Kick-off memo: table tennis serving robot

We will build a two-armed robot that serves as a player does: one hand tosses the ball, the other arm strikes it with a real bat. Players learn to read a serve from the toss and the stroke, and ball throwers show neither. The users are training centres that run the machines themselves and repair them with their own staff. Plan for 200 a year.

What it must do:
- Serve at up to 10 m/s, with up to 60 turns a second of topspin or backspin, up to 75 times a minute, four hours a day.
- Aim over 30° to each side.
- Use standard 40 mm, 2.7 g balls at a 760 mm high table, and strike them 900 to 1,100 mm above the floor.
- Hold at least 140 balls.

Where it stands:
- Indoors, within 1.1 x 1.1 m and 1.3 m high at rest, and at most 140 kg.
- One person moves it between tables. It must then stand firm on a floor that is up to 20 mm uneven.
- It runs from a 230 V socket and draws 200 W on average.

Safety:
- A coach behind the robot must be able to stop every motor, even if the controller has failed.
- If the power fails during a stroke, the arm must come to rest before it reaches the end of its travel.
- No cable may hang where a ball or a player can catch it.

Upkeep by the centre's staff, with ordinary hand tools:
- Clear a jammed ball in ten minutes.
- Change the bat in two minutes.
- Replace any failed motor on site in half a day.

Processes and suppliers are open.

The designer's answer:

**What one serve asks of the arm**

1. **Bat speed: 6 m/s.** The hand tosses the ball at 3 m/s, 23° upward, so it meets the bat at about 2.8 m/s. With an assumed rebound of 0.8 it leaves at 6 + 0.8 × 8.8 = 13 m/s. On a radius of 488 mm the joint turns at 12.3 rad/s, or 705°/s.
2. **Stroke torque: 22 N m.** I estimate the swinging inertia at 0.14 kg m². The energy is ½ × 0.14 × 12.3² = 10.6 J, which 22 N m supplies in 28° and 17 N m removes in 36°. At 75 serves a minute that is about 9.2 N m rms, before the return swing.
3. **Side force: 131 N.** The arm accelerates at 22 / 0.14 = 157 rad/s², and its mass times radius is about 0.6 kg m. That gives 94 N along the stroke and, at the strike, 0.6 × 12.3² = 91 N outward. At bat height the resultant tips the robot with 133 N m.

**Four axes round one hitting point**

4. **Waist, shoulder roll, swing and wrist.** With the arm straight forward, the roll and wrist axes both pass through the bat's centre, so stroke plane and blade angle change while the hitting point stays. A general six-axis arm with 100:1 joints loses: 3,300 rpm / 100 gives 198°/s a joint, or 1.7 m/s at this radius.
5. **A fixed ball hand.** The hitting point stays nearly fixed in the torso and the waist turns both arms together, so one toss direction serves every shot. A driven left arm would add axes and let the aim drift.
6. **Balls stored low.** The feeder measures 207 mm from tray to rim. On top of the 1,139 mm shoulders it would reach 1,346 mm, over the limit. It stands on the platform, with its rim about 510 mm up, and pushes the balls up a hose.

**One joint drive, two gear types**

7. **Waist, shoulder and swing share a drive.** It has a frameless 69 x 30 mm motor (1.2 N m rated, 3.2 N m peak), a hollow shaft and a 35 x 95 x 15 mm crossed roller bearing, which alone carries the overhung link. Centres stock one motor, driver and bearing for all three.

| Axis | Needed | Available |
|---|---|---|
| Waist, 100:1 | 22 + 94 × 0.262 = 47 N m, arm swung out | 65 N m peak |
| Shoulder, 100:1 | 0.6 × 9.81 = 6 N m to hold the forearm | 40 N m rated |
| Swing, 9:1 planetary | 22 N m, 9.2 rms; rolled fully outward 23 N m, 11 rms | 25 peak, 10 rated |
| Wrist, gearmotor | 40 N hit, 20 mm off centre: 0.8 N m | 1.5 N m rated |

   The shoulder is oversized; I accept that for the common drive.

8. **Pins beside the screws.** Eight M3 screws on a 31 mm circle, at 2 kN each and 0.15 friction, hold 37 N m. Two diamond pins carry the rest of the 65 N m. A closing brake loads them harder: up to 1.5 × 100 = 150 N m, which leaves 113 N m to the pins. I must work out their strength for that before release.
9. **A brake for the stroke.** The swing's 3 N m brake gives 27 N m at the joint. It closes in 20 ms, or 14°, and stops the arm in 10.6 / 27 rad = 22.5° more. The stop pin lies at 39°.
10. **Absolute encoders on motor and output.** The arm makes no homing run among people.

**Frame and forearm**

11. **Platform.** A 12.7 mm steel deck, 820 x 620 mm, weighs 51 kg and takes the threads directly. With the centre of mass at least 0.25 m inside the feet, 127 × 9.81 × 0.25 = 311 N m resists the 133 N m. Casters move the robot; four M12 feet lift it off them.
12. **Column.** The 120 x 6 mm steel tube has a 108 mm bore, so the 85 mm tail of the waist drive fits inside.
13. **Torso.** Aluminium plates 9.5 to 14 mm thick are located by dowels. The left arm is a 50 x 3 mm tube, both beam and ball way, and a dowel sets its aim.
14. **Forearm.** A 40 x 3 mm aluminium tube sees about 20 N m: 20,000 / 3,000 mm³ = 7 MPa. The plywood blade is weaker: 5 N m at its 34 mm tang gives 5,000 / (34 × 6.5² / 6) = 21 MPa. It is the wear part, held by one set screw. At 18,000 strokes a day its fatigue life isn't shown; a test must set when to change it.

**Moving one ball at a time**

15. **Passages are 44 mm wide** for the 40 mm ball. A four-pocket acetal disc pushes the queue; a full line needs an estimated 0.4 N m of the motor's 1.5.
16. **A four-pocket gate wheel in the hand** passes one ball per quarter turn. At 600°/s that takes 0.15 s.
17. **Two rollers toss the ball.** Their rubber rings squeeze it by 0.7 mm a side; 3 m/s needs about 1,400 rpm of the 2,500 available.

**Power, cables and stopping**

18. A 48 V supply with a buffer feeds the joints, and 24 V the rest. Leads run inside the covers, under the deck to the feeder, and through the 14 mm bores of the joints, with slack loops for the twist. The mains lead would hang free from 300 mm up, so it runs from the inlet down a cover of its own, which ends 25 mm above the floor and comes off with two thumb screws. From there a rubber floor cover, 20 mm high and supplied with the robot, takes it to the socket; this one isn't in the model yet.
19. The stop button is on the torso's back, 925 mm up. One contact opens the 48 V contactor. The other drops the joint drivers' enable line and the 24 V motor relay. No processor is involved.

**Making, at 200 a year**

- Deck and sheet parts: laser-cut; trays and rear panel are bent.
- Housings, shafts, hubs and rollers: turned, with mating seats in one chucking where they must run true.
- Frame plates: milled flat, with edge holes made in jigs.
- Pedestal shells, aprons and bowl: thermoformed 3 mm ABS, shaped to draw straight. The deep V recess can't draw and is printed.
- Body covers: printed resin, mostly 2.5 mm thick, sanded and painted. The volume doesn't justify moulds.
- Ball chambers, gate wheel and lead cover: printed PA12.
- Bought: motors, gear sets, bearings, brakes, drivers, supplies, sensors, casters, feet, hose cuffs and the floor cover.

**Assembly**

1. Weld and coat the platform; fit posts, casters, feet, electrics and column.
2. Build the three drives on the bench; fit the waist drive and its collar.
3. Build the feeder, then the torso frame and chest.
4. Fit the shoulder drive, elbow, swing drive, forearm and wrist.
5. Fit the ball arm, tube and shoulder covers.
6. Fit the light, pedestal covers, lead cover, hose and bat. Zero the encoders and check the toss.

**Check against the brief**

- 10 m/s: met in the normal stroke, 13 m/s calculated. Missed for flat serves with the arm rolled outward 20° or more: the covers can leave 20° of backswing, and a flat ball is struck 15° early to pass the visor. That leaves about 7 m/s. The covers must be cut back to give 35° of backswing there: 10 m/s takes a bat speed of 4.3 m/s, or 5.5 J, which 22 N m supplies in 14° on top of those 15°. The other 6° allow for my guesses at rebound and inertia.
- 60 turns a second: to be tested. With the blade tilted 60°, I calculate 36 without sideways rebound from the rubber, and twice that at best.
- 75 a minute for four hours: to be tested. The swing motor has almost no thermal reserve: if the follow-through is also stopped with 22 N m, to end sooner, it needs 9.7 N m rms of the 10 rated, before the return swing. Missed with the arm rolled fully outward, where the motor also works against 6 N m of gravity: √((16² × 0.08 + 23² × 0.10 + 6² × 0.62) / 0.8) = 11 N m rms. The swing needs a motor with a higher rated torque.
- Aim: met, 35° each way.
- Strike height: met with the arm straight forward, about 1,016 mm, or 1,045 on fully extended feet. For a flat ball, struck 15° early, outward roll lifts the bat's centre by up to 488 × sin 15° = 126 mm: on those feet it passes 1,100 mm beyond 26° of roll. The controller must bar such strokes.
- 140 balls: met, about 118 in a level bowl and 50 in the line.
- Size and mass: met, within 925 x 963 x 1,145 mm and 127 kg.
- Moving by one person: to be tested.
- Uneven floor: met, 29 mm of foot travel.
- 200 W average: to be tested. The stroke itself takes 10.6 J × 1.25 a second = 13 W; motor heat and electronics make up the rest.
- Stop: met for all eight drives, missed for the guarded cooling fan, which runs on. Its feed must move behind the 24 V motor relay.
- Power failure: missed in the worst case. After a failure at the strike in a level stroke, the arm rests at about 37°. If the power fails later in the follow-through, or with the arm rolled fully outward, where gravity adds up to 6 N m, it can still reach the urethane-faced stop pin at 39°. The swing needs a stronger brake, which takes a longer drive tail, and a follow-through that ends sooner, both worked out for these cases; the load on the gears and the motor's heat will rise.
- Cables: met once the floor cover is added. Between its two covers the mains lead lies open for 25 + 29 − 20 = 34 mm at most, on fully extended feet: too little for a ball or a foot to catch. The others run inside the covers or under the deck.
- Jam: to be tested. The feeder lid has thumb screws, but both outer covers of the feeder come off first.
- Bat change: met, one screw.
- Motor change: to be tested. The waist motor is the slow one, as the torso must come off.
- Cost: not costed.

One risk remains: the bat sweeps 0.82 m from the waist axis and nothing senses a person there, so centres must keep that area clear. That can't rest on them alone: a protective device, tested beside a table, must stop the arm before anyone comes within reach.

I have yet to bring the changes named above into the model that follows, and I won't release it without them.

design.py (build123d, millimetres) builds the pieces and their assembly, and ends with product, the parts list, where each made piece names the folder of its shop programs. Its other words: bodies: what moves as one, the first standing still; joins: how the copies of a body hold; joints: a tree, each at 0 in the pose drawn; stops: copies that meet at the end of a range; couples: gears, screws, belts and cables; cables: drawn only; order: each copy with the way it comes from, and how far; show: about six seconds of the product at work; yearly: how many are made in a year; spec: the ratings, loads, sizes and flows of such a product; drives: what moves each axis; tools: tool points with their payload; unit: two parts of one bought reducer or screw. Part 1 of 5:

FILE: design.py
"""Two-armed table tennis serving robot: a waist, a three-axis striking arm and a fixed ball hand on a wheeled platform."""

import math
from collections import namedtuple
from functools import cache

from build123d import *


# ---- Skeleton. The waist axis is the z axis; the chest faces -y.
DECK_Z = 147
SEAM_Z = 686
ARM_X, ARM_Z = -262, 1016  # shoulder and wrist axes, both through the paddle's centre
SWING_Y = -20  # swing axis
PADDLE_REACH = 488  # swing axis to paddle centre
HAND_X, HAND_Z, HAND_ROLL = 287, 1075, 23  # the ball arm is rolled so that the toss rises toward the paddle
FEEDER_X, FEEDER_Y, FEEDER_TURN = -364, 137, -30
WAIST_RANGE, SHOULDER_RANGE, SWING_RANGE, WRIST_RANGE = 35, 65, 70, 180  # each way
SHOULDER_MIDDLE = -25  # the inward roll ends before the pod meets the torso
SWING_MIDDLE = -32  # the backswing is longer than the follow-through, which ends short of the chest
BALL_WAY, BALL_TUBE = 44, 50  # bore and outside of every passage for the 40 mm ITTF ball

# ---- Covers
WALL, PANEL, BOND, SLIP, SEAM = 2.5, 2, 0.1, 0.3, 0.4  # printed wall, white trim panel, glue line, play in a cuff, gap between covers
FORMED = 3  # wall of the thermoformed shells

# Pedestal, from the deck up: height, half the flat, depth from the parting, half width
PEDESTAL_Y = -8
PEDESTAL_ROWS = [(-20, 83, 202, 208), (150, 85, 196, 203), (255, 88, 181, 199), (310, 89, 163, 196), (365, 85, 137, 189), (447, 63, 85, 154), (530, 43, 44, 107)]
PEDESTAL_TOP, APRON_TOP, APRON_HEM, BACK_HEM = 385, 512, 53, 290
APRON_TRIM_TURN = 40  # the apron's side edge is cut along this direction
APRON_EDGE = [(-110, APRON_HEM, 0), (-64, APRON_HEM, 20), (-4, 302, 25), (112, 360, 120), (200, 378, 0)]
V_NECK = [(27, 247, 16), (39, 345, 0), (65, 447, 0)]  # the recess: half width, height, corner radius
V_FLOOR_Z, V_BLEND, V_TAPER = 343, 14, 3  # where the recess meets the collar, the radius there, and how far its sides close in
FRONT_NECK = [(90, 470, 60), (128, 540, 0)]  # the aprons end at the collar, so that they draw off straight
BACK_NECK = [(30, 391, 40), (95, 438, 40), (114, 500, 20), (128, 540, 0)]

# Waist and chest: height, half the flat, front, half width, start of the side, back
WAIST_SECTION = (67, 90, 112, 56, 112)
CHEST_ROWS = [(696, *WAIST_SECTION), (745, 66, 98, 105, 48, 112), (762, 66, 100, 102, 46, 113), (815, 65, 100, 90, 42, 115), (880, 63, 100, 80, 45, 118)]
BREAST_ROWS = [(880, 66, -100, 118), (965, 46, -100, 133), (1054, 25, -99, 143)]  # height, half width, front, back
COLLAR_TOP, CHEST_FOOT, SEAM_EDGE = SEAM_Z - 1, SEAM_Z + 2, 6
COLLAR_LAND = [(-74, 611, 0), (-36, 656, 60), (PEDESTAL_Y, 656, 0), (PEDESTAL_Y, 638, 0), (30, 638, 50), (66, 581, 0)]  # y and z of the land on the collar's lower edge
CHEST_HAND_HOLE = (-40, 60, 752, 838, 12)  # y and z from and to, corner; one behind each flank, for threading the harness
LIGHT_Z, LIGHT_D, BADGE_D, LIGHT_PROUD = 820, 110, 82, 8

# Shoulder cowls: the outline from the front, and the slanted front and back faces
COWL_SPLIT, COWL_EDGE = 955, 14
COWL_OUTLINE = [(26, 900, 0), (26, 1144, 62), (335, 1120, 16), (335, 1081, 0), (212, 1079, 150), (131, 1050, 28), (131, 900, 0)]
COWL_FRONT, COWL_BACK = (-95, 0.14), (144, -0.2)  # y on the centre line, and slope
FLANK_ROWS = [(736, -48, 116, 62, 26), (813, -63, 123, 87, 16), (880, -72, 128, 105, 9), (COWL_SPLIT, -76.7, 131, 117.8, 4)]  # height, front, side, back, corner
COWL_LAND, COWL_LAND_X = [(-85, 1016, 0), (-81, 1046, 8), (128, 1046, 8), (132, 1016, 0)], 40  # y and z of the land on the inner wall's edge, and how far out it runs
FLANK_LAND = [(45, 745, 0), (87, 745, 0), (68, 795, 150), (45, 827, 0)]  # x and z of the land where the back wall meets the chest
LEFT_FLOOR_X, RIGHT_FLOOR_X = 181, -192  # the cowls' floors end square here, over the upper arm and the shoulder cover
CROWN_R, CROWN_NOSE, BROW_W, BROW_Y, BROW_Z = 69, -85, 98, (-80, -74), (52, 84)

# Striking arm, from the crossing of shoulder and swing axes
FOREARM_ROWS = [(-341, 38, -54, 45, 20), (-318, 45, -59, 47, 22), (-270, 51, -62, 48, 24), (-200, 55, -64, 48, 25), (-140, 55, -64, 48, 25), (-80, 51, -64, 46, 25)]  # y, half width, bottom, top, corner
FOREARM_CAP_EDGE = [(-350, 33, 0), (-314, 33, 8), (-309, -1, 8), (-192, -5, 6), (-180, 24, 0), (-96, 27, 0), (-108, 70, 0), (-350, 70, 0)]
FOREARM_CHIN_EDGE = [(-326, -70, 0), (-314, -30, 6), (-205, -34, 8), (-222, -70, 0)]
FOREARM_WINDOWS = [(26, -300, -215, 1), (26, -200, -120, 1), (24, -305, -235, -1)]  # half width, y from and to, top or bottom; they lighten the shell under its panels
POD_ROWS = [(-146, 47, -176, 78), (-105, 58, -198, 84), (-66, 61, -216, 84), (12, 61, -216, 84)]  # z, half width, front, back
POD_EDGE = [(-230, -68, 0), (-200, -68, 14), (-162, 10, 8), (-68, 8, 10), (-70, -100, 10), (100, -100, 0)]
ELBOW_HALF, ELBOW_BACK, ELBOW_TOP, ELBOW_SEAM, ELBOW_FOOT, ELBOW_CHAMFER = 57, 66, 35, -58, -98, 12
NOSE_D, NOSE_Y = 54, -348
HUB_D, HUB_FLARE, HUB_END, FERRULE_END = 36, 5, -374, -391
PADDLE_W, PADDLE_TIP, PADDLE_SHOULDER, PADDLE_THROAT, BLADE_T, RUBBER_T = 150, 72, -62, 48, 6.5, 2

# Ball arm, in its rolled frame
BALL_ARM_ROWS = [(-462, 39, -40, 39, 10), (-430, 47, -46, 45, 16), (-360, 55, -52, 46, 24), (-270, 56, -54, 46, 26), (-200, 52, -54, 43, 26), (-150, 43, -50, 37, 24)]
BALL_ARM_CAP_EDGE = [(-420, 60, 0), (-456, 38, 0), (-456, 35, 0), (-425, 35, 3), (-420, 20, 5), (-265, 19, 5), (-248, 32, 4), (-164, 30, 0), (-170, 60, 0)]
BALL_ARM_CAP_LAND = (-35, 35, -470, -445, 5)  # x and y from and to, corner; the cap's nose ends 1 thick, not in a knife edge
BALL_ARM_WINDOWS = [(30, -400, -305, 1), (30, -290, -195, 1)]
END_CAP_BULGE, END_CAP_EDGE = 13, 2
WRIST_BLOCK = (-42, 86, -466, -404, -76, 0)  # x, y and z from and to
STEP_PLAN = [(-37, -514, 24), (94, -514, 36), (102, -440, 12), (78, -403, 10), (-37, -403, 8)]
STEP_FOOT, STEP_BLEND = -118, 4
EJECTOR_PLAN = [(-112, -484, 0), (-30, -532, 60), (126, -526, 0), (127, -455, 30), (66, -368, 40), (-112, -368, 25)]
EJECTOR_FOOT, FRAME_W = -200, 8
VISOR_PLAN = [(-109, -470, 0), (-114, -584, 80), (36, -600, 170), (122, -534, 6), (122, -470, 0)]
VISOR_Z = (-197, -123)
PORT_Y, PORT_D, PORT_BOSS = -489, 26, 45
UPPER_ARM_ROWS = [(-146, 232, 326, 1012, 1100), (-90, 216, 330, 998, 1102), (0, 208, 331, 985, 1102), (80, 210, 329, 986, 1101), (130, 226, 320, 1004, 1096)]  # y, x from and to, z from and to
UPPER_ARM_SPLIT = [(-160, 1054, 0), (-55, 1054, 0), (-42, 1044, 0), (70, 1041, 0), (78, 1045, 0), (150, 1045, 0)]

# Feeder, from the deck up: height, half the flat, depth, half width
FEEDER_ROWS = [(0, 65, 129, 110), (90, 61, 122, 107), (170, 54, 108, 102), (238, 46, 92, 95)]
FEEDER_RECESS = (49, 86, 166, 12, 20)  # half width, from and to, depth, bevel of its sides
BOWL_R, BOWL_TOP, BOWL_KNEE_R, BOWL_KNEE, BOWL_FLAT_R, BOWL_FOOT, NECK_D = 168, 360, 150, 275, 46, 258, 60

# ---- Platform, about the middle of the deck's top face
DECK_AT, DECK_L, DECK_W, PLATE = (-124, 33), 820, 620, 12.7
SIDE_BEAM, CROSS_BEAM, BEAM_WALL, BEAM_R, BEAM_CAP = 60, (40, 30), 4, 4.5, 3.04
COLUMN_BEAMS_Y = 33  # two more cross beams lie under the column
RAIL_HOLES, RAIL_HOLE_Z = [(-268, 12), (0, 5), (268, 12)], 93
CASTER_AT, CASTER_PLATE, CASTER_PLATE_T, CASTER_BOLTS = (319, 230), (62, 120), 7.94, (38, 56)  # all four stand alike, and swivel 3 clear of a raised foot
WHEEL_D, WHEEL_W, TRAIL = 66, 26, 38
GUARD_X, GUARD_L, GUARD_H = 281, 100, 37
FOOT_INSET, PAD_D, KNOB_D, KNOB_TOP = 16, 48, 80, 212

# ---- Column and electrics
COLUMN_D, COLUMN_WALL, COLUMN_FOOT_D, COLUMN_BOLTS = 120, 6, 220, 180
COLUMN_BORE, COLUMN_PIN_TURN, COLUMN_SLOT = 90, 22.5, (9, 6.1)  # the slot's length and width
COLUMN_HEAD_D, COLUMN_HEAD_T, COLUMN_PILOT, COLUMN_HEAD_BOLTS = 164, 14, 108, 146
GROMMET_D, COLUMN_PORT_Z, HATCH, HATCH_Z = 25, 400, (90, 60), 510
SHEET, BEND_R, FOOT_FLANGE = 3.04, 3.5, 26
TRAY_X, TRAY_W, TRAY_H = 116, 134, 320
PANEL_Y, PANEL_W, PANEL_H, PANEL_WINDOW = 155, 140, 215, (62, 120, 204)
INLET_AT, FAN_AT, EARTH_AT, PANEL_COVER_BOLTS = (36, 165), (-26, 166), (36, 104), [(-45, 127), (45, 127)]
DECK_EARTH_AT = (-75, 120)
LEAD_COVER_EDGE = [(193, 0, 0), (344, 0, 0), (344, -122, 0), (366, -122, 0), (366, 50, 20), (250, 171, 20), (186, 171, 0)]  # y, and z from the deck; the inlet's switch stays free above it
LEAD_COVER_HALF, LEAD_COVER_WALL, LEAD_COVER_LUG = 23, 3, (38, 280, 4)  # a lug's screw in x and y, and its thickness
BIG_SUPPLY_V, SMALL_SUPPLY_V, CONTROLLER_V, RELAY_V = 145, 90, 218, 290
CONTROLLER, CONTROLLER_HOLES, STANDOFF, BOARD_T = (110, 90), (100, 80), 8, 1.6
CONTROLLER_SOCKETS = {"drives": (-32, 36), "hand": (-10, 36), "light": (10, 36), "contactor": (28, 36), "stop": (46, 14), "fan": (46, -6), "supply": (34, -36), "feed": (12, -36), "eye": (-10, -36)}
BLOCK_AT, BLOCK_TURN, BLOCK_HALF, BLOCK_H, BLOCK_FOOT = (146, -108), -30, 18, 30, 9.8

# ---- Joint drive, the same for waist, shoulder and swing: z = 0 on the output face, the motor toward -z
DRIVE_D, MOTOR_D, FIT, PRESS = 104, 85, 0.04, 0.01  # bearing seats are ground to m5
RING_BORE, RING_SPLIT, RING_D, RING_W = 35, 66, 95, 15  # crossed roller bearing RU66, both rings flush
OUTPUT_BOLTS, RING_BOLTS, MOUNT_BOLTS, OUTPUT_GRIP = 45, 83, 95, 8
GEAR_D, GEAR_BOLTS, CUP_D, CUP_BORE, CUP_BOSS, CUP_BOLTS = 85, 75, 63, 24, 40, 31  # size 25 gear sets
PLANET_MODULE, SUN_TEETH, PLANET_TEETH, PLANET_ROWS = 0.7, 44, 22, [(-43, -38), (-35.5, -29.5)]  # two like stages in one ring, the motor's first
CUP_PIN_D, CUP_PIN_SHANK, CUP_PIN_LAND, CUP_PIN_TURN = 4, (5, 5), 1.4, 67.5  # two diamond pins, between the planets
HUB_FLANGE_D, HUB_PILOT, HUB_PIN_R, LINK_PORT, LINK_RELIEF = 56, 4, 13, 19, 0.5
Z_HUB, Z_CUP, Z_GEAR, Z_SPLIT, Z_GEAR_END, Z_WAVE = -23, -26, -33, -38, -40, -43
Z_RECESS, Z_FRONT_BEARING, Z_MOUNT, Z_STATOR, Z_ROTOR = -44, -50, -47, -59, -64
Z_REAR_BEARING, Z_HOUSING_END, Z_SHIELD, Z_SHAFT_END, Z_DRIVER, Z_CAP = -90, -92, -100, -123, -125, -132
STATOR_D, STATOR_L, ROTOR_D, ROTOR_BORE, ROTOR_L = 69, 30, 41, 30, 20
MOTOR_BEARING, SHAFT_SEAL, SHAFT_BORE, CABLE_TUBE = (25, 37, 7), (25, 32, 4), 18, (16, 1)
BEARING_FLOAT = 0.3  # the front bearing places the rotor; the rear one finds its own place in a deeper seat, and is bonded there
SHIELD_BOLTS, BRAKE_D, BRAKE_BOLTS, BRAKE_LENGTHS, LEAD_R = 75, 56, 48, (14, 14, 18), 31  # the swing's brake has two discs
DRIVER_D, SOCKET_R, OUTPUT_RING = 81, 24, (26, 3)
STOP_PIN_D, STOP_GROOVE, STOP_DEPTH, OVERRUN = 7.8, 10, 6, 1
WAIST_FACE, SHOULDER_FACE, SWING_FACE = 691, 67, -104  # the three output faces
STRAIN_WAVE, PLANET_STAGE = 100, 2 + 2 * PLANET_TEETH / SUN_TEETH

# ---- Torso frame
LINK_T, TURNTABLE_D = 14, 164
SIDE_X, SIDE_T, SIDE_FRONT, FRAME_TOP = 38, 9.53, -35, 1044
SIDE_WINDOWS = [(-24, 52, 745, 860), (-12, 52, 885, 1015)]
FRAME_BOLTS_Z, FRAME_PIN_Z, COWL_BOSS_X = (998, 1032), 1015, 75
SHOULDER_HALF, SHOULDER_STEP_X, SHOULDER_END_X = 56, -122, 90
SPAR_DROP, SPAR_Y, CLAMP_HALF, CLAMP_BOLTS, CLAMP_GAP = -15, (-393, 112), 38, 32, 1
CHEST_LUGS, STOP_Y, STOP_Z, STOP_D = (63, 30), 133, 925, 22
STALK_BOLTS_Z, STALK_LEG, STALK_BRIDGE, STALK_D = (750, 785), (12, 740, 797), (117, 127), 36  # width of a leg, and its z; the bridge's y
UPPER_ARM_DUCT = (133, -54, 100, 1012, 1068)  # inner end, y and z from and to
TUBE_Y, TUBE_BEND, TUBE_DIP, TUBE_EASE, TUBE_SLOPE, TUBE_L, TUBE_LAP, CUFF_D, CUFF_L = 232, 55, 58, 120, 39.5, 245, 12, 56, 18
ELBOW_CUFF_L, HOSE_COLLAR, HOSE_BOSS_R = 16, (58, 20), 34
HOSE_BEND, STALK_TURN, OUTLET_TURN, OUTLET_LEAN = 60, 20, 75, 20  # both ends point along the hose's natural bow

# ---- Striking arm's skeleton
YOKE_T, YOKE_HALF, YOKE_TOP, YOKE_BOLTS_X = 15.88, 51, 30, (27, 44)
SWING_HEAD_R, POST_Y, POST_T, POST_HALF, POST_TOP, POST_SOCKET = 49, -151, 19.05, 27, 27, 13
WRIST_TUBE, WRIST_TUBE_END, NOSE_SPIGOT, WRIST_BEARING = (40, 3), -318, 12, (10, 19, 5)
WRIST_MOTOR, WRIST_MOTOR_BOLTS, WRIST_MOTOR_PILOT, COUPLING_Y = (32, 62), 26, 20, (-170, -194)
WRIST_SHAFT_Y, FERRULE_D, TANG_W, TANG_L, FERRULE_PIN_Y = (-183, -361), 26, 34, 21, -383
WRIST_FLANGE_T, WRIST_FLANGE_BOLTS, NOTCH_W = 9.53, 40, 5.6
POD_BOSSES = [(-20, -75), (20, -75), (0, -160)]

# ---- Ball hand's mechanism
DUCT_Y, DUCT_BEND, SOCKET_L, TOSS_DROP, TOSS_YAW = -435, 42, 25, 36, 8.5
HAND_BOLTS = [(-28, -452), (-28, -418), (66, -452), (66, -420)]
HAND_CABLE_AT, HAND_CABLE_WAY, FLOOR_POSTS = (40, -435), 16, [(-98, -382), (48, -386), (112, -500)]
TOSS_PLATE_Z, TOSS_PLATE_T = -131, 4.76
ROLLER_X, ROLLER_Y, ROLLER_W, ROLLER_WAIST, TYRE, TYRE_PITCH = -72, 39, 23, (11, 7), (30, 5), 15
TYRE_SEAT = 32  # stretches the rings by 7%, so that they grip their grooves and squeeze the ball by 0.7 a side
ROLLER_WINDOW = 32  # square, in both sides of the duct: too small for a ball
GATE_R, GATE_T, GATE_HUB_D, GATE_HUB_TOP, GATE_SCREW_Z = 59, 5, 16, -3.5, -10  # a tooth pushes the ball 2 past the start of the nip
GATE_MOTOR, GATE_MOTOR_BOLTS, GATE_PILOT, GATE_SHAFT = (25, 40), 17, 7, (4, 20)
GUIDE_PILLARS, GUIDE_GRIP, EYE_D, EYE_L = [(-42, 28), (22, 18)], 40.5, 5, 14
EYE_X, EYE_TILT, QUEUE_EYE_Z, QUEUE_EYE_TURN, MOUTH_X = -99, 35, -92, -45, -104

# ---- Feeder's mechanism
FEED_Z, POCKET_R, DISC_D, DISC_T, POCKETS, POCKET_W, TOOTH_R = 190, 34, 112, 12, 4, 43, 9
FEED_POSTS, FEED_POST_D, FEED_EAR = [(-68, 20), (66, 4), (0, -46)], 16, 9
FEED_MOTOR_Z, FEED_MOTOR_BOLTS, OUTLET_Y, OUTLET_RUN = 163, 31, 128, 15
FEED_SHAFT_L, FEED_HUB_D, FEED_HUB_FOOT = 21, 13, 170
STIRRER_D, STIRRER_KNEE, STIRRER_BEND, STIRRER_LEAN, STIRRER_LEG, STIRRER_CHAMFER = 6, 264, 12, 30, 42, 1
FEEDER_LUGS, FEEDER_LUG_H, FEEDER_TIES = (80, -45), 20, (92, 120)


# ======================================================================== Modelling helpers
def sin(a):
    return math.sin(math.radians(a))


def cos(a):
    return math.cos(math.radians(a))


def outline(corners):
    """A closed wire through corners (u, v) or (u, v, radius)."""
    spots, runs = [Vector(*c[:2]) for c in corners], []
    for k, corner in enumerate(corners):
        here, radius = spots[k], corner[2] if len(corner) > 2 else 0
        back, on = (spots[k - 1] - here).normalized(), (spots[(k + 1) % len(spots)] - here).normalized()
        half = back.get_angle(on) / 2
        leg = radius * cos(half) / sin(half)
        runs.append([here + back * leg, here + (back + on).normalized() * (radius / sin(half) - radius), here + on * leg] if radius > 0 else [here])
    edges = []
    for run, following in zip(runs, runs[1:] + runs[:1]):
        if len(run) == 3:
            edges.append(Edge.make_three_point_arc(*run))
        if (following[0] - run[-1]).length > 1e-6:
            edges.append(Edge.make_line(run[-1], following[0]))
    return Wire(edges)


def across(axis, at=0):
    """The plane square to an axis; its coordinates are the other two, in their order."""
    return {"x": Plane.YZ.offset(at), "y": Plane.XZ.offset(-at), "z": Plane.XY.offset(at)}[axis]


def figure(corners, axis="z", at=0):
    return across(axis, at) * Face(outline(corners))


def prism(corners, axis, start, end):
    return Solid.extrude(figure(corners, axis, start), Vector(*[(end - start) * (axis == a) for a in "xyz"]))


def block(x0, x1, y0, y1, z0, z1):
    return Solid.make_box(abs(x1 - x0), abs(y1 - y0), abs(z1 - z0), Plane((min(x0, x1), min(y0, y1), min(z0, z1))))


def rod(d, start, end):
    way = Vector(end) - Vector(start)
    return Solid.make_cylinder(d / 2, way.length, Plane(start, z_dir=way))


def ring(bore, d, start, end):
    return Solid.revolve(half_section([(bore, start), (d, start), (d, end), (bore, end)]), 360, Axis.Z)


def oblong(u0, u1, v0, v1, r=0):
    return [(u0, v0, r), (u1, v0, r), (u1, v1, r), (u0, v1, r)]


def both_sides(half):
    """A figure that is symmetric about u = 0, from the corners of its right half."""
    return [*half, *[(-u, *rest) for u, *rest in half[::-1]]]


def half_section(profile):
    """The face to revolve about z, from corners (diameter, z) or (diameter, z, radius)."""
    return figure([(d / 2, *rest) for d, *rest in profile], "y")


def inset(corners, by):
    """The figure with each side moved in, all alike or side by side."""
    by = by if isinstance(by, list) else [by] * len(corners)
    pairs = list(zip(corners, corners[1:] + corners[:1]))
    turn = math.copysign(1, sum(a[0] * b[1] - b[0] * a[1] for a, b in pairs))
    ways = [Vector(b[0] - a[0], b[1] - a[1]).normalized() for a, b in pairs]
    moved = []
    for k, (u, v, r) in enumerate(corners):
        a, b = ways[k - 1], ways[k]
        bend = turn * a.cross(b).Z
        shift = (b * by[k - 1] - a * by[k]) / bend
        moved.append((u + shift.X, v + shift.Y, r and max(r - math.copysign(1, bend) * (by[k - 1] + by[k]) / 2, 0.5)))
    return moved


def row_at(rows, t):
    """The sizes at t, on curves that pass through the rows and never overshoot them."""
    rates = [[(q - p) / (b[0] - a[0]) for p, q in zip(a, b)] for a, b in zip(rows, rows[1:])]
    slopes = [rates[0], *([2 * p * q / (p + q) if p * q > 0 else 0 for p, q in zip(a, b)] for a, b in zip(rates, rates[1:])), rates[-1]]
    k = min(max(sum(row[0] <= t for row in rows) - 1, 0), len(rows) - 2)
    step = rows[k + 1][0] - rows[k][0]
    s = (t - rows[k][0]) / step
    return [(1 + 2 * s) * (1 - s) ** 2 * a + s * (1 - s) ** 2 * step * p + s * s * (3 - 2 * s) * b + s * s * (s - 1) * step * q for a, b, p, q in zip(rows[k], rows[k + 1], slopes[k], slopes[k + 1])][1:]


def section_at(rows, shape, t, wall=0):
    """The corners of a skin at t, a wall further in; the wall is measured square to the leaning surface."""
    here, ahead = shape(*row_at(rows, t)), shape(*row_at(rows, t + 1))
    sides = [Vector(b[0] - a[0], b[1] - a[1]).normalized() for a, b in zip(here, here[1:] + here[:1])]
    moves = [Vector(b[0] - a[0], b[1] - a[1]) for a, b in zip(here, ahead)]
    leans = [side.cross((a + b) / 2).Z for side, a, b in zip(sides, moves, moves[1:] + moves[:1])]
    return inset(here, [wall * math.hypot(1, lean) for lean in leans])


def skin(rows, shape, axis, wall=0, ends=(0, 0), count=9):
    """A smooth solid through the rows, or the room a wall inside it. An end is closed with that edge radius, or open if None."""
    first, last = (row[0] + way * (-abs(wall) if end is None else wall) for row, way, end in ((rows[0], 1, ends[0]), (rows[-1], -1, ends[1])))
    steps = [first + (last - first) * k / (count - 1) for k in range(count)]
    solid = Solid.make_loft([across(axis, t) * outline(section_at(rows, shape, t, wall)) for t in steps])
    for index, radius in zip((0, -1), ends):
        if radius and radius - wall > 0.5:
            solid = solid.fillet(radius - wall, solid.faces().filter_by(GeomType.PLANE).sort_by({"x": Axis.X, "y": Axis.Y, "z": Axis.Z}[axis])[index].edges())
    return solid


def slab(corners, axis, start, end, wall=0, ends=(0, 0)):
    """As skin, for a solid of one section."""
    first, last = (t + way * (-abs(wall) if edge is None else wall) for t, way, edge in ((start, 1, ends[0]), (end, -1, ends[1])))
    solid = prism(inset(corners, wall), axis, first, last)
    for index, radius in zip((0, -1), ends):
        if radius and radius - wall > 0.5:
            solid = solid.fillet(radius - wall, solid.faces().sort_by({"x": Axis.X, "y": Axis.Y, "z": Axis.Z}[axis])[index].edges())
    return solid


def closed(edge, level):
    """The figure between an open edge and a level."""
    return [*edge, (edge[-1][0], level, 0), (edge[0][0], level, 0)]


def circle(d, count, start=0, about=(0, 0)):
    return [(about[0] + d / 2 * cos(start + 360 * k / count), about[1] + d / 2 * sin(start + 360 * k / count)) for k in range(count)]


def corners_of(u, v, about=(0, 0)):
    return [(about[0] + a * u, about[1] + b * v) for a in (-1, 1) for b in (-1, 1)]


def bent_way(d, start, heading, toward, radius, angle=90):
    """A round passage that leaves start along heading and bends toward one side."""
    start, heading, toward = Vector(start), Vector(heading), Vector(toward)
    return Solid.revolve(Face(Wire.make_circle(d / 2, Plane(start, x_dir=toward, z_dir=heading))), angle, Axis(start + toward * radius, heading.cross(toward)))


def join(*solids):
    add(solids)


def cut(*solids):
    add(solids, mode=Mode.SUBTRACT)


def keep(solid):
    add(solid, mode=Mode.INTERSECT)


def common(a, b):
    return Compound(a.intersect(b).solids())


def point(frame, x, y, z):
    return (frame * Pos(x, y, z)).position


def heading(frame, x, y, z):
    return point(frame, x, y, z) - frame.position


def facing(at, way):
    """The place of a screw whose head bears at a point and whose shank points along way."""
    return Location(Plane(at, z_dir=-Vector(way)))


# ======================================================================== Holes
UP, DOWN, FRONT, BACK, LEFT, RIGHT = (0, 0, 1), (0, 0, -1), (0, -1, 0), (0, 1, 0), (-1, 0, 0), (1, 0, 0)
PITCH = {3: 0.5, 4: 0.7, 5: 0.8, 6: 1, 10: 1.5, 12: 1.75}
CLEARANCE = {3: 3.4, 4: 4.5, 5: 5.5, 6: 6.6, 10: 11}
COUNTERBORE = {3: 6, 4: 8, 5: 9.5, 6: 11}
INSERT_L = {3: 4, 4: 8}
DRILL_POINT = 0.3  # of the diameter, at 118 degrees
Drilling = namedtuple("Drilling", "at way d depth kind through head sunk", defaults=(True, 0, 0))


def on(level, spots, axis="z"):
    """Points of a pattern on the plane square to an axis."""
    return [across(axis, level).from_local_coords(spot) for spot in spots]


def plain(d, points, way, depth, kind="drill"):
    return [Drilling(Vector(p), Vector(way), d, depth, kind) for p in points]


def clear(m, points, way, depth, sunk=0):
    return [Drilling(Vector(p), Vector(way), CLEARANCE[m], depth, "drill", True, COUNTERBORE[m] if sunk else 0, sunk) for p in points]


def tapped(m, points, way, depth, through=False):
    return [Drilling(Vector(p), Vector(way), m, depth, "tap", through) for p in points]


def pin_seat(d, points, way, depth):
    """Reamed blind and 0.02 tight: a dowel is pressed to the bottom."""
    return [Drilling(Vector(p), Vector(way), d - 0.02, depth, "ream", False) for p in points]


def pin_hole(d, points, way, depth):
    """Reamed through, to slip over a dowel."""
    return plain(d + 0.02, points, way, depth, "ream")


def insert_seat(m, points, way, play=0):
    """A brass insert is melted into nylon, and bonded with some play into resin."""
    return plain(m + 1 + play, points, way, INSERT_L[m] + 2)


def core_of(hole):
    """Diameter and full depth of the drill, which may go before a tap or a reamer."""
    if hole.kind == "tap":
        return round(hole.d - PITCH[hole.d] + 0.01, 1), hole.depth + (0 if hole.through else 3 * PITCH[hole.d])
    if hole.kind == "ream":
        return round(hole.d - 0.2, 1), hole.depth + (0 if hole.through else 0.6)
    return hole.d, hole.depth


def drill(holes):
    """Cuts the holes into the piece that is being built."""
    tools = []
    for hole in holes:
        profile = [(0, 0), (hole.head, 0), (hole.head, hole.sunk), (hole.d, hole.sunk)] if hole.sunk else [(0, 0), (hole.d, 0)]
        profile.append((hole.d, hole.depth))
        if hole.through:
            profile.append((0, hole.depth))
        else:
            d, depth = core_of(hole)
            profile += [(d, hole.depth), (d, depth), (0, depth + DRILL_POINT * d)]
        tools.append(Plane(hole.at, z_dir=hole.way) * Solid.revolve(half_section(profile), 360, Axis.Z))
    cut(*tools)


def seats(frame, holes):
    """The places of the screws in these holes."""
    return [frame * facing(hole.at + hole.way * hole.sunk, hole.way) for hole in holes]


def bottoms(frame, holes):
    """The places of the dowels in these holes."""
    return [frame * facing(hole.at + hole.way * hole.depth, hole.way) for hole in holes]


def threads(holes):
    return [{"male": False, "d": h.d, "pitch": PITCH[h.d], "from": list(h.at), "to": list(h.at + h.way * h.depth)} for h in holes if h.kind == "tap"]


# ======================================================================== Frames
PLATFORM = Pos(*DECK_AT, DECK_Z)
PEDESTAL = Pos(0, PEDESTAL_Y, DECK_Z)
HALF_TURN = Rot(0, 0, 180)
FEEDER = Location((FEEDER_X, FEEDER_Y, DECK_Z), (0, 0, FEEDER_TURN))
ARM = Pos(ARM_X, SWING_Y, ARM_Z)
HAND = Location((HAND_X, 0, HAND_Z), (0, HAND_ROLL, 0))
TOSS = HAND * Location((0, DUCT_Y, TOSS_PLATE_Z), (0, 0, TOSS_YAW))
DRIVES = [Location(Plane((0, 0, WAIST_FACE), BACK, UP)), ARM * Location(Plane((0, SHOULDER_FACE, 0), DOWN, FRONT)), ARM * Location(Plane((0, 0, SWING_FACE), BACK, DOWN))]
TRAYS = [PEDESTAL * turn * Location(across("x", TRAY_X)) for turn in (HALF_TURN, Location())]
REAR_PANEL = Location(Plane((0, PANEL_Y, DECK_Z), LEFT, BACK))
STOP = Location(Plane((0, STOP_Y, STOP_Z), LEFT, BACK))
LEAD_COVER = Pos(-INLET_AT[0], 0, DECK_Z)


# ======================================================================== Skins
def shield_section(flat, depth, half):
    """Half of the pedestal or the feeder: a flat front and two bowed sides, run on past the parting."""
    knee_x, knee_y, past = flat + 0.87 * (half - flat), -0.655 * depth, 24
    return both_sides([(flat, -depth, 0.12 * depth + 4), (knee_x, knee_y, 1.05 * depth), (half + past * (half - knee_x) / -knee_y, past, 0)])


def waist_section(flat, front, half, side, back):
    return both_sides([(flat, -front, 10), (half, -side, 0.85 * half), (half, back, half - 6)])


def limb_section(half, bottom, top, corner):
    """A rounded box with crowned sides, narrower at the top."""
    return both_sides([(half - 5, bottom, corner), (half + 1, (bottom + top) / 2, 90), (half - 7, top, 0.55 * corner)])


def pod_section(half, front, back):
    return both_sides([(half - 6, front, 24), (half + 2, front / 2 - 20, 500), (half - 1, back, half - 5)])


def upper_arm_section(x0, x1, z0, z1):
    return [(x0, z0, 0.42 * (x1 - x0)), (x1, z0, 0.4 * (x1 - x0)), (x1, z1, 22), (x0, z1, 22)]


def flank_section(front, side, back, corner):
    return [(10, front - COWL_FRONT[1] * (side - 10), 0), (side, front, corner), (side, back, corner), (10, back - COWL_BACK[1] * (side - 10), 0)]


@cache
def pedestal_skin(wall):
    return skin(PEDESTAL_ROWS, shield_section, "z", wall, count=16)


@cache
def chest_skin(wall=0):
    """From above the waist seam's round edge."""
    return skin(CHEST_ROWS, waist_section, "z", wall, (None, None), count=12)


@cache
def breast_skin(wall=0):
    return skin(BREAST_ROWS, lambda half, front, back: oblong(-half, half, front, back, 9), "z", wall, (None, 5), count=5)


@cache
def flank_skin(wall=0):
    return skin(FLANK_ROWS, flank_section, "z", wall, (0, None), count=6)


def cowl_wedge(wall):
    """All that lies between the left shoulder's slanted front and back."""
    (front, lean), (back, rake) = COWL_FRONT, COWL_BACK
    return prism(inset([(0, front, 0), (360, front + 360 * lean, 0), (360, back + 360 * rake, 0), (0, back, 0)], wall), "z", 800, 1200)


@cache
def cowl_skin(wall=0):
    """The left shoulder: its outline from the front between two slanted faces, with round edges."""
    inner, crown, tip = inset(COWL_OUTLINE, wall)[:3]
    solid = prism([inner, crown, tip, (tip[0], inner[1], 0)], "y", -200, 200).intersect(cowl_wedge(wall)).solid()
    solid = solid.fillet(COWL_EDGE - wall, [e for e in solid.edges() if e.center().Z > inner[1] + 1 and abs(e.tangent_at(0.5).Y) < 0.9])
    arch = prism([*inset(COWL_OUTLINE, wall)[3:], (400, inner[1] - 9, 0), (400, COWL_OUTLINE[3][1] + wall, 0)], "y", -200, 200)
    return solid.cut(arch).solid()


@cache
def forearm_skin(wall=0):
    return skin(FOREARM_ROWS, limb_section, "y", wall, (9, 6))


@cache
def pod_skin(wall=0):
    return skin(POD_ROWS, pod_section, "z", wall, (14, None), count=16)


@cache
def ball_arm_skin(wall=0):
    return skin(BALL_ARM_ROWS, limb_section, "y", wall, (None, 8))


@cache
def upper_arm_skin(wall=0):
    return skin(UPPER_ARM_ROWS, upper_arm_section, "y", wall, (8, 20))


@cache
def feeder_skin(wall=0):
    return skin(FEEDER_ROWS, shield_section, "z", wall, (None, 9), count=7)


# ======================================================================== Platform
def on_deck(points):
    return [Vector(p.X - DECK_AT[0], p.Y - DECK_AT[1], 0) for p in points]


FEET = corners_of(DECK_L / 2 - FOOT_INSET, DECK_W / 2 - FOOT_INSET)
CASTER_Z = DECK_Z - PLATE - CROSS_BEAM[1] - CASTER_PLATE_T
CASTERS = [Location((DECK_AT[0] + x, DECK_AT[1] + y, CASTER_Z), (0, 0, 180 * (x < 0))) for x, y in corners_of(*CASTER_AT)]
BLOCK_FRAMES = [PEDESTAL, PEDESTAL * HALF_TURN]
TRAY_FOOT = clear(5, on(SHEET, [(-45, 16), (45, 16)], "y"), FRONT, SHEET)
PANEL_FOOT = clear(5, on(SHEET, [(-60, 16), (60, 16)], "y"), FRONT, SHEET)
FRONT_BLOCKS, BACK_BLOCKS = ([point(frame, side * BLOCK_AT[0], BLOCK_AT[1], 0) for side in (1, -1)] for frame in BLOCK_FRAMES)
FEEDER_SCREWS = clear(4, on(FEEDER_LUG_H, [(side * FEEDER_LUGS[0], FEEDER_LUGS[1]) for side in (1, -1)]), DOWN, FEEDER_LUG_H)
LEAD_COVER_SCREWS = clear(4, on(LEAD_COVER_LUG[2], [(side * LEAD_COVER_LUG[0], LEAD_COVER_LUG[1]) for side in (1, -1)]), DOWN, LEAD_COVER_LUG[2])
COLUMN_PINS = circle(COLUMN_BOLTS, 2, COLUMN_PIN_TURN)
DECK_PINS = pin_seat(6, on_deck(on(0, COLUMN_PINS)), DOWN, 8)
DECK_POST_HOLES = clear(5, [p - Vector(0, 0, PLATE) for p in on_deck(point(FEEDER, *spot, 0) for spot in FEED_POSTS)], UP, PLATE)
DECK_HOLES = [
    *tapped(12, on(0, FEET), DOWN, PLATE, True),
    *tapped(10, on_deck(on(0, circle(COLUMN_BOLTS, 8))), DOWN, PLATE, True),
    *tapped(5, on_deck(at.position for at in [*seats(TRAYS[0], TRAY_FOOT), *seats(TRAYS[1], TRAY_FOOT), *seats(REAR_PANEL, PANEL_FOOT)]), DOWN, PLATE, True),
    *tapped(4, on_deck([Vector(DECK_EARTH_AT)]), DOWN, PLATE, True),
    *tapped(6, on_deck(FRONT_BLOCKS), DOWN, PLATE, True),
    *tapped(5, on_deck(BACK_BLOCKS), DOWN, PLATE, True),
    *tapped(4, on_deck(at.position for at in seats(FEEDER, FEEDER_SCREWS)), DOWN, PLATE, True),
    *tapped(4, on_deck(at.position for at in seats(LEAD_COVER, LEAD_COVER_SCREWS)), DOWN, PLATE, True),
    *DECK_POST_HOLES,
    *DECK_PINS,
]
DECK_PORTS = [point(FEEDER, 0, 85, 0), Vector(85, 115, DECK_Z)]  # the feeder's cables run under the deck


@cache
def make_deck(drilled=True):
    with BuildPart() as deck:
        with BuildSketch():
            RectangleRounded(DECK_L, DECK_W, 1)
            with Locations(*on_deck(DECK_PORTS)):
                Circle(GROMMET_D / 2, mode=Mode.SUBTRACT)
            with Locations(*on_deck([Vector(0, -160)])), GridLocations(24, 0, 6, 1):  # air outlets, too narrow for a finger
                SlotOverall(56, 11, rotation=90, mode=Mode.SUBTRACT)
        extrude(amount=-PLATE)
        if drilled:
            drill(DECK_HOLES)
    return deck.part


SIDE_BEAM_L, CROSS_BEAM_L = DECK_W - 2 * BEAM_CAP, DECK_L - 2 * SIDE_BEAM
BEAM_Z = DECK_Z - PLATE - SIDE_BEAM / 2
SIDE_BEAM_HOLES = [
    *plain(13, on(SIDE_BEAM / 2, [(SIDE_BEAM / 2 - FOOT_INSET, y) for _, y in FEET[:2]]), DOWN, SIDE_BEAM),
    *[hole for y, d in RAIL_HOLES for hole in plain(d, [(SIDE_BEAM / 2, y, RAIL_HOLE_Z - BEAM_Z)], LEFT, BEAM_WALL + 1)],
]


@cache
def make_side_beam():
    with BuildPart() as beam:
        with BuildSketch(Plane.XZ):
            RectangleRounded(SIDE_BEAM, SIDE_BEAM, BEAM_R)
            offset(amount=-BEAM_WALL, mode=Mode.SUBTRACT)
        extrude(amount=SIDE_BEAM_L / 2, both=True)
        drill(SIDE_BEAM_HOLES)
    return beam.part


@cache
def make_cross_beam():
    with BuildPart() as beam:
        with BuildSketch(Plane.YZ):
            RectangleRounded(*CROSS_BEAM, BEAM_R)
            offset(amount=-BEAM_WALL, mode=Mode.SUBTRACT)
        extrude(amount=CROSS_BEAM_L / 2, both=True)
    return beam.part


@cache
def make_beam_cap():
    with BuildPart() as cap:
        with BuildSketch():
            RectangleRounded(SIDE_BEAM, SIDE_BEAM, 1)
        extrude(amount=BEAM_CAP)
    return cap.part


CASTER_PATTERN = corners_of(CASTER_BOLTS[0] / 2, CASTER_BOLTS[1] / 2)
CASTER_PLATE_HOLES = tapped(6, on(0, CASTER_PATTERN), UP, CASTER_PLATE_T, True)


@cache
def make_caster_plate(drilled=True):
    with BuildPart() as plate:
        with BuildSketch():
            RectangleRounded(*CASTER_PLATE, 2)
        extrude(amount=CASTER_PLATE_T)
        if drilled:
            drill(CASTER_PLATE_HOLES)
    return plate.part


@cache
def make_caster_guard():
    with BuildPart() as guard:
        with BuildSketch():
            RectangleRounded(GUARD_L, GUARD_H, 2)
            with Locations((0, -6)), GridLocations(GUARD_L / 2, 0, 2, 1):
                Circle(4.5, mode=Mode.SUBTRACT)
        extrude(amount=CASTER_PLATE_T)
    return guard.part


# ======================================================================== Column and electrics
WAIST_PLATE_Z = WAIST_FACE + Z_MOUNT - PLATE
COLUMN_L = WAIST_PLATE_Z - COLUMN_HEAD_T - DECK_Z - PLATE
COLUMN_SCREWS = clear(10, on(PLATE, circle(COLUMN_BOLTS, 8)), DOWN, PLATE)
COLUMN_FOOT_HOLES = COLUMN_SCREWS + pin_hole(6, on(PLATE, COLUMN_PINS[:1]), DOWN, PLATE)
COLUMN_HOLES = plain(GROMMET_D, [(0, COLUMN_D / 2, COLUMN_PORT_Z - DECK_Z - PLATE)], FRONT, 2 * COLUMN_WALL)
HATCH_MIDDLE = HATCH_Z - DECK_Z - PLATE
HATCH_OUTLINE = oblong(-HATCH[0] / 2, HATCH[0] / 2, HATCH_MIDDLE - HATCH[1] / 2, HATCH_MIDDLE + HATCH[1] / 2, 12)
COLUMN_HEAD_HOLES = tapped(6, on(COLUMN_HEAD_T, circle(COLUMN_HEAD_BOLTS, 8, 22.5)), DOWN, COLUMN_HEAD_T, True)
COLLAR_LUGS = circle(COLUMN_HEAD_BOLTS, 4)[:3]
WAIST_PLATE_BOLTS = clear(6, on(PLATE, circle(COLUMN_HEAD_BOLTS, 8, 22.5)), DOWN, PLATE)
WAIST_PLATE_MOUNT = clear(4, on(0, circle(MOUNT_BOLTS, 8, 22.5)), UP, PLATE)
WAIST_PLATE_HOLES = [*WAIST_PLATE_BOLTS, *WAIST_PLATE_MOUNT, *tapped(4, on(PLATE, COLLAR_LUGS), DOWN, PLATE, True)]
COLUMN_HEAD_PROFILE = [(COLUMN_PILOT, 0.5), (COLUMN_PILOT + 1, 0), (COLUMN_HEAD_D - 1, 0), (COLUMN_HEAD_D, 0.5), (COLUMN_HEAD_D, COLUMN_HEAD_T - 0.5), (COLUMN_HEAD_D - 1, COLUMN_HEAD_T), (COLUMN_PILOT + 1, COLUMN_HEAD_T), (COLUMN_PILOT, COLUMN_HEAD_T - 0.5)]
WAIST_PLATE_PROFILE = [
    (MOTOR_D, 0), (COLUMN_PILOT - 4, 0), (COLUMN_PILOT - 4, -3), (COLUMN_PILOT - 1, -3), (COLUMN_PILOT - 0.1, -2.5), (COLUMN_PILOT - 0.1, 0),
    (COLUMN_HEAD_D - 1, 0), (COLUMN_HEAD_D, 0.5), (COLUMN_HEAD_D, PLATE - 0.5), (COLUMN_HEAD_D - 1, PLATE), (MOTOR_D + 1, PLATE), (MOTOR_D, PLATE - 0.5),
]


def turned(profile, holes=()):
    with BuildPart() as piece:
        revolve(half_section(profile), Axis.Z)
        if holes:
            drill(holes)
    return piece.part


def tube(d, wall, length, holes=()):
    with BuildPart() as piece:
        with BuildSketch():
            Circle(d / 2)
            Circle(d / 2 - wall, mode=Mode.SUBTRACT)
        extrude(amount=length)
        if holes:
            drill(holes)
    return piece.part


def column_slot():
    with BuildSketch() as slot, Locations(COLUMN_PINS[1]):
        SlotOverall(*COLUMN_SLOT, rotation=COLUMN_PIN_TURN)
    return slot.sketch


@cache
def make_column_foot(drilled=True):
    """One dowel places it. The other only clocks it, in a slot that points at the first and takes up the scatter of their distance."""
    with BuildPart() as foot:
        join(ring(COLUMN_BORE, COLUMN_FOOT_D, 0, PLATE))
        if drilled:
            drill(COLUMN_FOOT_HOLES)
            extrude(column_slot(), PLATE, dir=UP, mode=Mode.SUBTRACT)
    return foot.part


@cache
def make_column_tube():
    """The waist drive's plugs, cap and driver come out through the hatch."""
    with BuildPart() as column:
        join(tube(COLUMN_D, COLUMN_WALL, COLUMN_L, COLUMN_HOLES))
        extrude(figure(HATCH_OUTLINE, "y"), COLUMN_D, dir=BACK, mode=Mode.SUBTRACT)
    return column.part


@cache
def make_column_head():
    return turned(COLUMN_HEAD_PROFILE, COLUMN_HEAD_HOLES)


@cache
def make_waist_plate():
    return turned(WAIST_PLATE_PROFILE, WAIST_PLATE_HOLES)


BIG_SUPPLY_BOLTS, SMALL_SUPPLY_BOLTS, RELAY_BOLTS = corners_of(25, 75), [(-27.5, 0), (27.5, 0)], [(-26, 0), (26, 0)]
RELAYS_U = (-33, 33)
TRAY_BIG = clear(4, on(0, [(u, v + BIG_SUPPLY_V) for u, v in BIG_SUPPLY_BOLTS]), UP, SHEET)
TRAY_SMALL = clear(3, on(0, [(u, v + SMALL_SUPPLY_V) for u, v in SMALL_SUPPLY_BOLTS]), UP, SHEET)
TRAY_BOARD = tapped(3, on(SHEET, corners_of(CONTROLLER_HOLES[0] / 2, CONTROLLER_HOLES[1] / 2, (0, CONTROLLER_V))), DOWN, SHEET, True)
TRAY_RELAYS = tapped(3, on(SHEET, [(at + u, RELAY_V) for at in RELAYS_U for u, _ in RELAY_BOLTS]), DOWN, SHEET, True)
FAN_BOLTS, INLET_BOLTS, INLET_CUT = corners_of(25, 25), [(-20, 0), (20, 0)], (28, 48)
PANEL_TAPS = [
    *tapped(3, on(SHEET, [(u + INLET_AT[0], v + INLET_AT[1]) for u, v in INLET_BOLTS] + [(u + FAN_AT[0], v + FAN_AT[1]) for u, v in FAN_BOLTS]), DOWN, SHEET, True),
    *tapped(4, on(SHEET, PANEL_COVER_BOLTS), DOWN, SHEET, True),
]


def standing_sheet(width, height):
    """A web in the xy plane with a foot bent toward +z along y = 0."""
    return prism([(height, 0), (height, SHEET), (SHEET, SHEET, BEND_R), (SHEET, FOOT_FLANGE), (0, FOOT_FLANGE), (0, 0, BEND_R + SHEET)], "x", -width / 2, width / 2)


@cache
def make_electrics_tray(drilled=True):
    """One tray takes either the 48 V side or the 24 V side."""
    with BuildPart() as tray:
        join(standing_sheet(TRAY_W, TRAY_H))
        drill([*TRAY_FOOT, *TRAY_BIG, *TRAY_SMALL])
        if drilled:
            drill([*TRAY_BOARD, *TRAY_RELAYS])
    return tray.part


@cache
def make_rear_panel(drilled=True):
    with BuildPart() as panel:
        join(standing_sheet(PANEL_W, PANEL_H))
        with BuildSketch():
            with Locations(INLET_AT):  # IEC 60320 C14 inlet module
                RectangleRounded(INLET_CUT[0] + 0.6, INLET_CUT[1] + 0.6, 1)
            with Locations(FAN_AT), GridLocations(7, 0, 6, 1):
                SlotOverall(44, 4, rotation=90)
        extrude(amount=SHEET, mode=Mode.SUBTRACT)
        drill(PANEL_FOOT + clear(4, on(SHEET, [EARTH_AT]), DOWN, SHEET) + PANEL_TAPS * drilled)
    return panel.part


CONTROLLER_SCREWS = plain(3.2, on(BOARD_T, corners_of(CONTROLLER_HOLES[0] / 2, CONTROLLER_HOLES[1] / 2)), DOWN, BOARD_T)


@cache
def make_controller_board():
    with BuildPart() as board:
        with BuildSketch():
            Rectangle(*CONTROLLER)
        extrude(amount=BOARD_T)
        drill(CONTROLLER_SCREWS)
    return board.part


# ======================================================================== Pedestal covers
SHELL_INSET = FORMED + BOND  # the dark shells lie under the aprons
V_OPENING = both_sides([*V_NECK, *FRONT_NECK])
NECK_OPENING = both_sides(BACK_NECK)
SERVICE_WINDOW = oblong(-PANEL_WINDOW[0], PANEL_WINDOW[0], *PANEL_WINDOW[1:], 8)


def formed_half(inward, foot, top):
    """A thermoformed half of the pedestal, trimmed at the parting and between two heights."""
    return common(pedestal_skin(inward), block(-300, 300, -300, -SEAM / 2, foot, top)).cut(pedestal_skin(inward + FORMED))


def apron_trims():
    trim = prism(closed(APRON_EDGE, 0), "y", -300, -60).rotate(Axis.Z, APRON_TRIM_TURN)
    return trim, trim.mirror(Plane.YZ)


@cache
def make_pedestal_front():
    with BuildPart() as shell:
        join(formed_half(SHELL_INSET, SEAM, PEDESTAL_TOP))
        cut(prism(V_OPENING, "y", -300, 0))
    return shell.part


@cache
def make_pedestal_back():
    with BuildPart() as shell:
        join(formed_half(SHELL_INSET, SEAM, PEDESTAL_TOP))
        cut(prism(SERVICE_WINDOW, "y", -300, 0))
    return shell.part

@cache
def make_front_apron():
    with BuildPart() as apron:
        join(formed_half(0, APRON_HEM, APRON_TOP))
        for trim in apron_trims():
            cut(trim)
        cut(prism(V_OPENING, "y", -300, 0))
    return apron.part


@cache
def make_back_apron():
    """Formed on the front apron's tool; its hem clears the service window"""
    with BuildPart() as apron:
        join(formed_half(0, BACK_HEM, APRON_TOP))
        for trim in apron_trims():
            cut(trim)
        cut(prism(NECK_OPENING, "y", -300, 0))
    return apron.part


@cache
def make_apron_recess():
    """The scoop under the V neck, its floor blended into its sides. Too deep and narrow to draw, it is bonded into the apron"""
    collar_face, hem = -WAIST_SECTION[1] - PEDESTAL_Y - SEAM, V_NECK[0][1] + WALL
    lip, mouth = 1 - row_at(PEDESTAL_ROWS, hem)[1], inset(V_OPENING, WALL)
    (knee, _, _), (neck, neck_z, _) = mouth[1:3]
    throat = both_sides([(knee - V_TAPER, V_FLOOR_Z, V_BLEND), (knee - V_TAPER + (neck - knee) / 4, V_FLOOR_Z + (neck_z - V_FLOOR_Z) / 4, 0), *mouth[2:len(mouth) // 2]])
    with BuildPart() as recess:
        join(prism(inset(V_OPENING, BOND), "y", -220, collar_face))
        keep(pedestal_skin(0))
        cut(Solid.make_loft([across("y", y) * outline(corners) for y, corners in ((lip - 5, mouth), (collar_face + 0.5, throat))], ruled=True))
        cut(prism([(lip + 9, 200), (lip + 9, hem), (collar_face + 1, V_FLOOR_Z - 8), (collar_face + 1, 200)], "x", -110, 110))
    return recess.part


PANEL_FACE, SHROUD_WALL = PEDESTAL_Y - PANEL_Y - SHEET, 5
SHROUD_SCREWS = clear(4, on(PANEL_FACE - SHROUD_WALL, PANEL_COVER_BOLTS, "y"), BACK, SHROUD_WALL)


@cache
def make_panel_shroud():
    """Bonded round the service window, it closes the gap to the rear panel."""
    half, foot, _ = PANEL_WINDOW
    with BuildPart() as shroud:
        join(prism(inset(SERVICE_WINDOW, -SHROUD_WALL), "y", -220, PANEL_FACE))
        keep(pedestal_skin(SHELL_INSET + FORMED + BOND))
        cut(prism(SERVICE_WINDOW, "y", -230, 0).cut(block(-half, half, PANEL_FACE - SHROUD_WALL, 0, foot, 2 * PANEL_COVER_BOLTS[0][1] - foot)))
        drill(SHROUD_SCREWS)
    return shroud.part


@cache
def make_lead_cover():
    """Takes the mains lead from the inlet over the deck's edge and down behind it. A tie through the two holes holds the lead at the foot"""
    half, wall, (x, y, lug) = LEAD_COVER_HALF, LEAD_COVER_WALL, LEAD_COVER_LUG
    with BuildPart() as cover:
        join(prism(LEAD_COVER_EDGE, "x", -half, half))
        cut(prism(inset(LEAD_COVER_EDGE, [-9, -9, -9, wall, wall, wall, -9]), "x", wall - half, half - wall))  # open toward the deck, the pedestal and the floor
        join(*[block(side * (half - 1), side * (x + 10), y - 20, y + 20, 0, lug) for side in (-1, 1)])
        drill(LEAD_COVER_SCREWS + plain(5, [(side * 7, LEAD_COVER_EDGE[3][0], -105) for side in (-1, 1)], FRONT, wall + 1))
    return cover.part


BLOCK, MIRRORED_BLOCK = (Location((side * BLOCK_AT[0], BLOCK_AT[1], 0), (0, 0, side * BLOCK_TURN)) for side in (1, -1))


@cache
def make_shell_block():
    """Bonded inside a pedestal shell."""
    face, slot = SHELL_INSET + FORMED + BOND, CLEARANCE[6] / 2
    with BuildPart() as lug:
        join(prism(oblong(-BLOCK_HALF, 2 * BLOCK_HALF, -BLOCK_HALF, BLOCK_HALF, 4), "z", 0, BLOCK_H))
        keep(BLOCK.inverse() * pedestal_skin(face))
        cut(BLOCK.inverse() * common(pedestal_skin(face + SHROUD_WALL), block(0, 300, -300, 0, BLOCK_FOOT, BLOCK_H)))
        cut(Rot(0, 0, -BLOCK_TURN) * prism(both_sides([(slot, -slot, slot - 0.1), (slot, 10, 0), (3 * slot, 2 * BLOCK_HALF, 0)]), "z", 0, BLOCK_FOOT))
    return lug.part


def mirrored(part):
    with BuildPart() as piece:
        mirror(part, Plane.YZ)
    return piece.part


@cache
def make_mirrored_shell_block():
    return mirrored(make_shell_block())


COLLAR_SCREWS = clear(4, on(WAIST_FACE + Z_MOUNT + 4, COLLAR_LUGS), DOWN, 4)


@cache
def make_waist_collar():
    section, seat = waist_section(*WAIST_SECTION), WAIST_FACE + Z_MOUNT
    with BuildPart() as collar:
        join(slab(section, "z", DECK_Z + V_FLOOR_Z - 4, COLLAR_TOP, 0, (0, SEAM_EDGE)))
        cut(slab(section, "z", DECK_Z + V_FLOOR_Z - 4, COLLAR_TOP, WALL, (None, SEAM_EDGE)))
        for frame, opening in zip(BLOCK_FRAMES, (V_OPENING, NECK_OPENING)):  # a tongue hangs in each apron's neck
            cut(frame * block(-150, 150, -150, 0, 300, APRON_TOP + SEAM).cut(prism(inset(opening, SEAM), "y", -160, 10)))
        cut(prism(COLLAR_LAND, "x", -150, 150))  # ends the wall half as thick, where it leans into the aprons
        for x, y in COLLAR_LUGS:  # hung from the top on the waist plate
            join(rod(15, (x, y, seat), (x, y, COLLAR_TOP - 1)))
            cut(rod(9, (x, y, seat + 4), (x, y, COLLAR_TOP)))
        cut(rod(DRIVE_D + 4, (0, 0, seat), (0, 0, COLLAR_TOP)))
        drill(COLLAR_SCREWS)
    return collar.part


# ======================================================================== Joint drive
def eased(profile, *corners, by=0.5):
    """The profile with a 45 degree lead-in at the corners of these numbers."""
    result = []
    for k, (d, z) in enumerate(profile):
        for nd, nz in (profile[k - 1], profile[(k + 1) % len(profile)]) if k in corners else [(d, z)]:
            result.append((d + 2 * by * ((nd > d) - (nd < d)), z + by * ((nz > z) - (nz < z))))
    return result


JOURNAL, BEARING_D, BEARING_W = MOTOR_BEARING[0] + PRESS, *MOTOR_BEARING[1:]
SHOULDER_D, JOURNALS = MOTOR_BEARING[0] + 3, [(Z_SHIELD, Z_REAR_BEARING), (Z_FRONT_BEARING - BEARING_W, Z_WAVE)]
RING_PATTERN, MOUNT_PATTERN, OUTPUT_PATTERN = circle(RING_BOLTS, 8), circle(MOUNT_BOLTS, 8, 22.5), circle(OUTPUT_BOLTS, 8, 22.5)
GEAR_PATTERN, CUP_PATTERN, CASE_PATTERN = circle(GEAR_BOLTS, 8, 22.5), circle(CUP_BOLTS, 8), circle(MOUNT_BOLTS, 4)
SHIELD_PATTERN, BRAKE_PATTERN, CUP_PIN_PATTERN = circle(SHIELD_BOLTS, 4, 45), circle(BRAKE_BOLTS, 3), circle(CUP_BOLTS, 2, CUP_PIN_TURN)
LIP_D, CUP_ROOM, BEARING_SEAT = BEARING_D - 4, CUP_D + 5, BEARING_D + 0.02
SEAL_SEAT, SEAL_FLOOR, SEAL_WEB = SHAFT_SEAL[1], Z_RECESS - SHAFT_SEAL[2], SHAFT_SEAL[1] - 2.5
ROTOR_FLAT, ROTOR_FLATS, Z_NOSE = 11.2, [(Z_SHAFT_END, Z_SHIELD - 1), (Z_WAVE + 1, Z_GEAR)], Z_GEAR - 0.5

GEAR_HOUSING_PROFILE = eased([(CUP_ROOM, Z_GEAR), (GEAR_D, Z_GEAR), (GEAR_D, Z_SPLIT), (DRIVE_D, Z_SPLIT), (DRIVE_D, -3), (RING_D, -3), (RING_D, -RING_W), (CUP_ROOM, -RING_W)], 0, 2, 3, 4, 5, 7)
GEAR_HOUSING_HOLES = [*tapped(4, on(-RING_W, RING_PATTERN), DOWN, 12), *tapped(3, on(Z_GEAR, GEAR_PATTERN), UP, 6.5), *tapped(4, on(Z_SPLIT, MOUNT_PATTERN), UP, 10), *tapped(3, on(Z_SPLIT, CASE_PATTERN), UP, 7.5)]

Z_FLANGE = Z_HUB + 1  # the flange stands back from the flexspline's diaphragm
OUTPUT_HUB_PROFILE = eased([
    (CABLE_TUBE[0] + 0.06, Z_CUP + 0.5), (CUP_BORE - FIT, Z_CUP + 0.5), (CUP_BORE - FIT, Z_HUB), (CUP_BOSS, Z_HUB), (CUP_BOSS, Z_FLANGE), (HUB_FLANGE_D, Z_FLANGE), (HUB_FLANGE_D, -RING_W),
    (RING_BORE, -RING_W), (RING_BORE, 0.5), (RING_BORE - FIT, 0.6), (RING_BORE - FIT, HUB_PILOT), (CABLE_TUBE[0] + 0.06, HUB_PILOT)], 0, 1, 5, 6, 10, 11)
CUP_PINS, LINK_PIN = pin_seat(CUP_PIN_SHANK[0], on(Z_HUB, CUP_PIN_PATTERN), UP, CUP_PIN_SHANK[1]), pin_seat(3, [(HUB_PIN_R, 0, HUB_PILOT)], DOWN, 4)
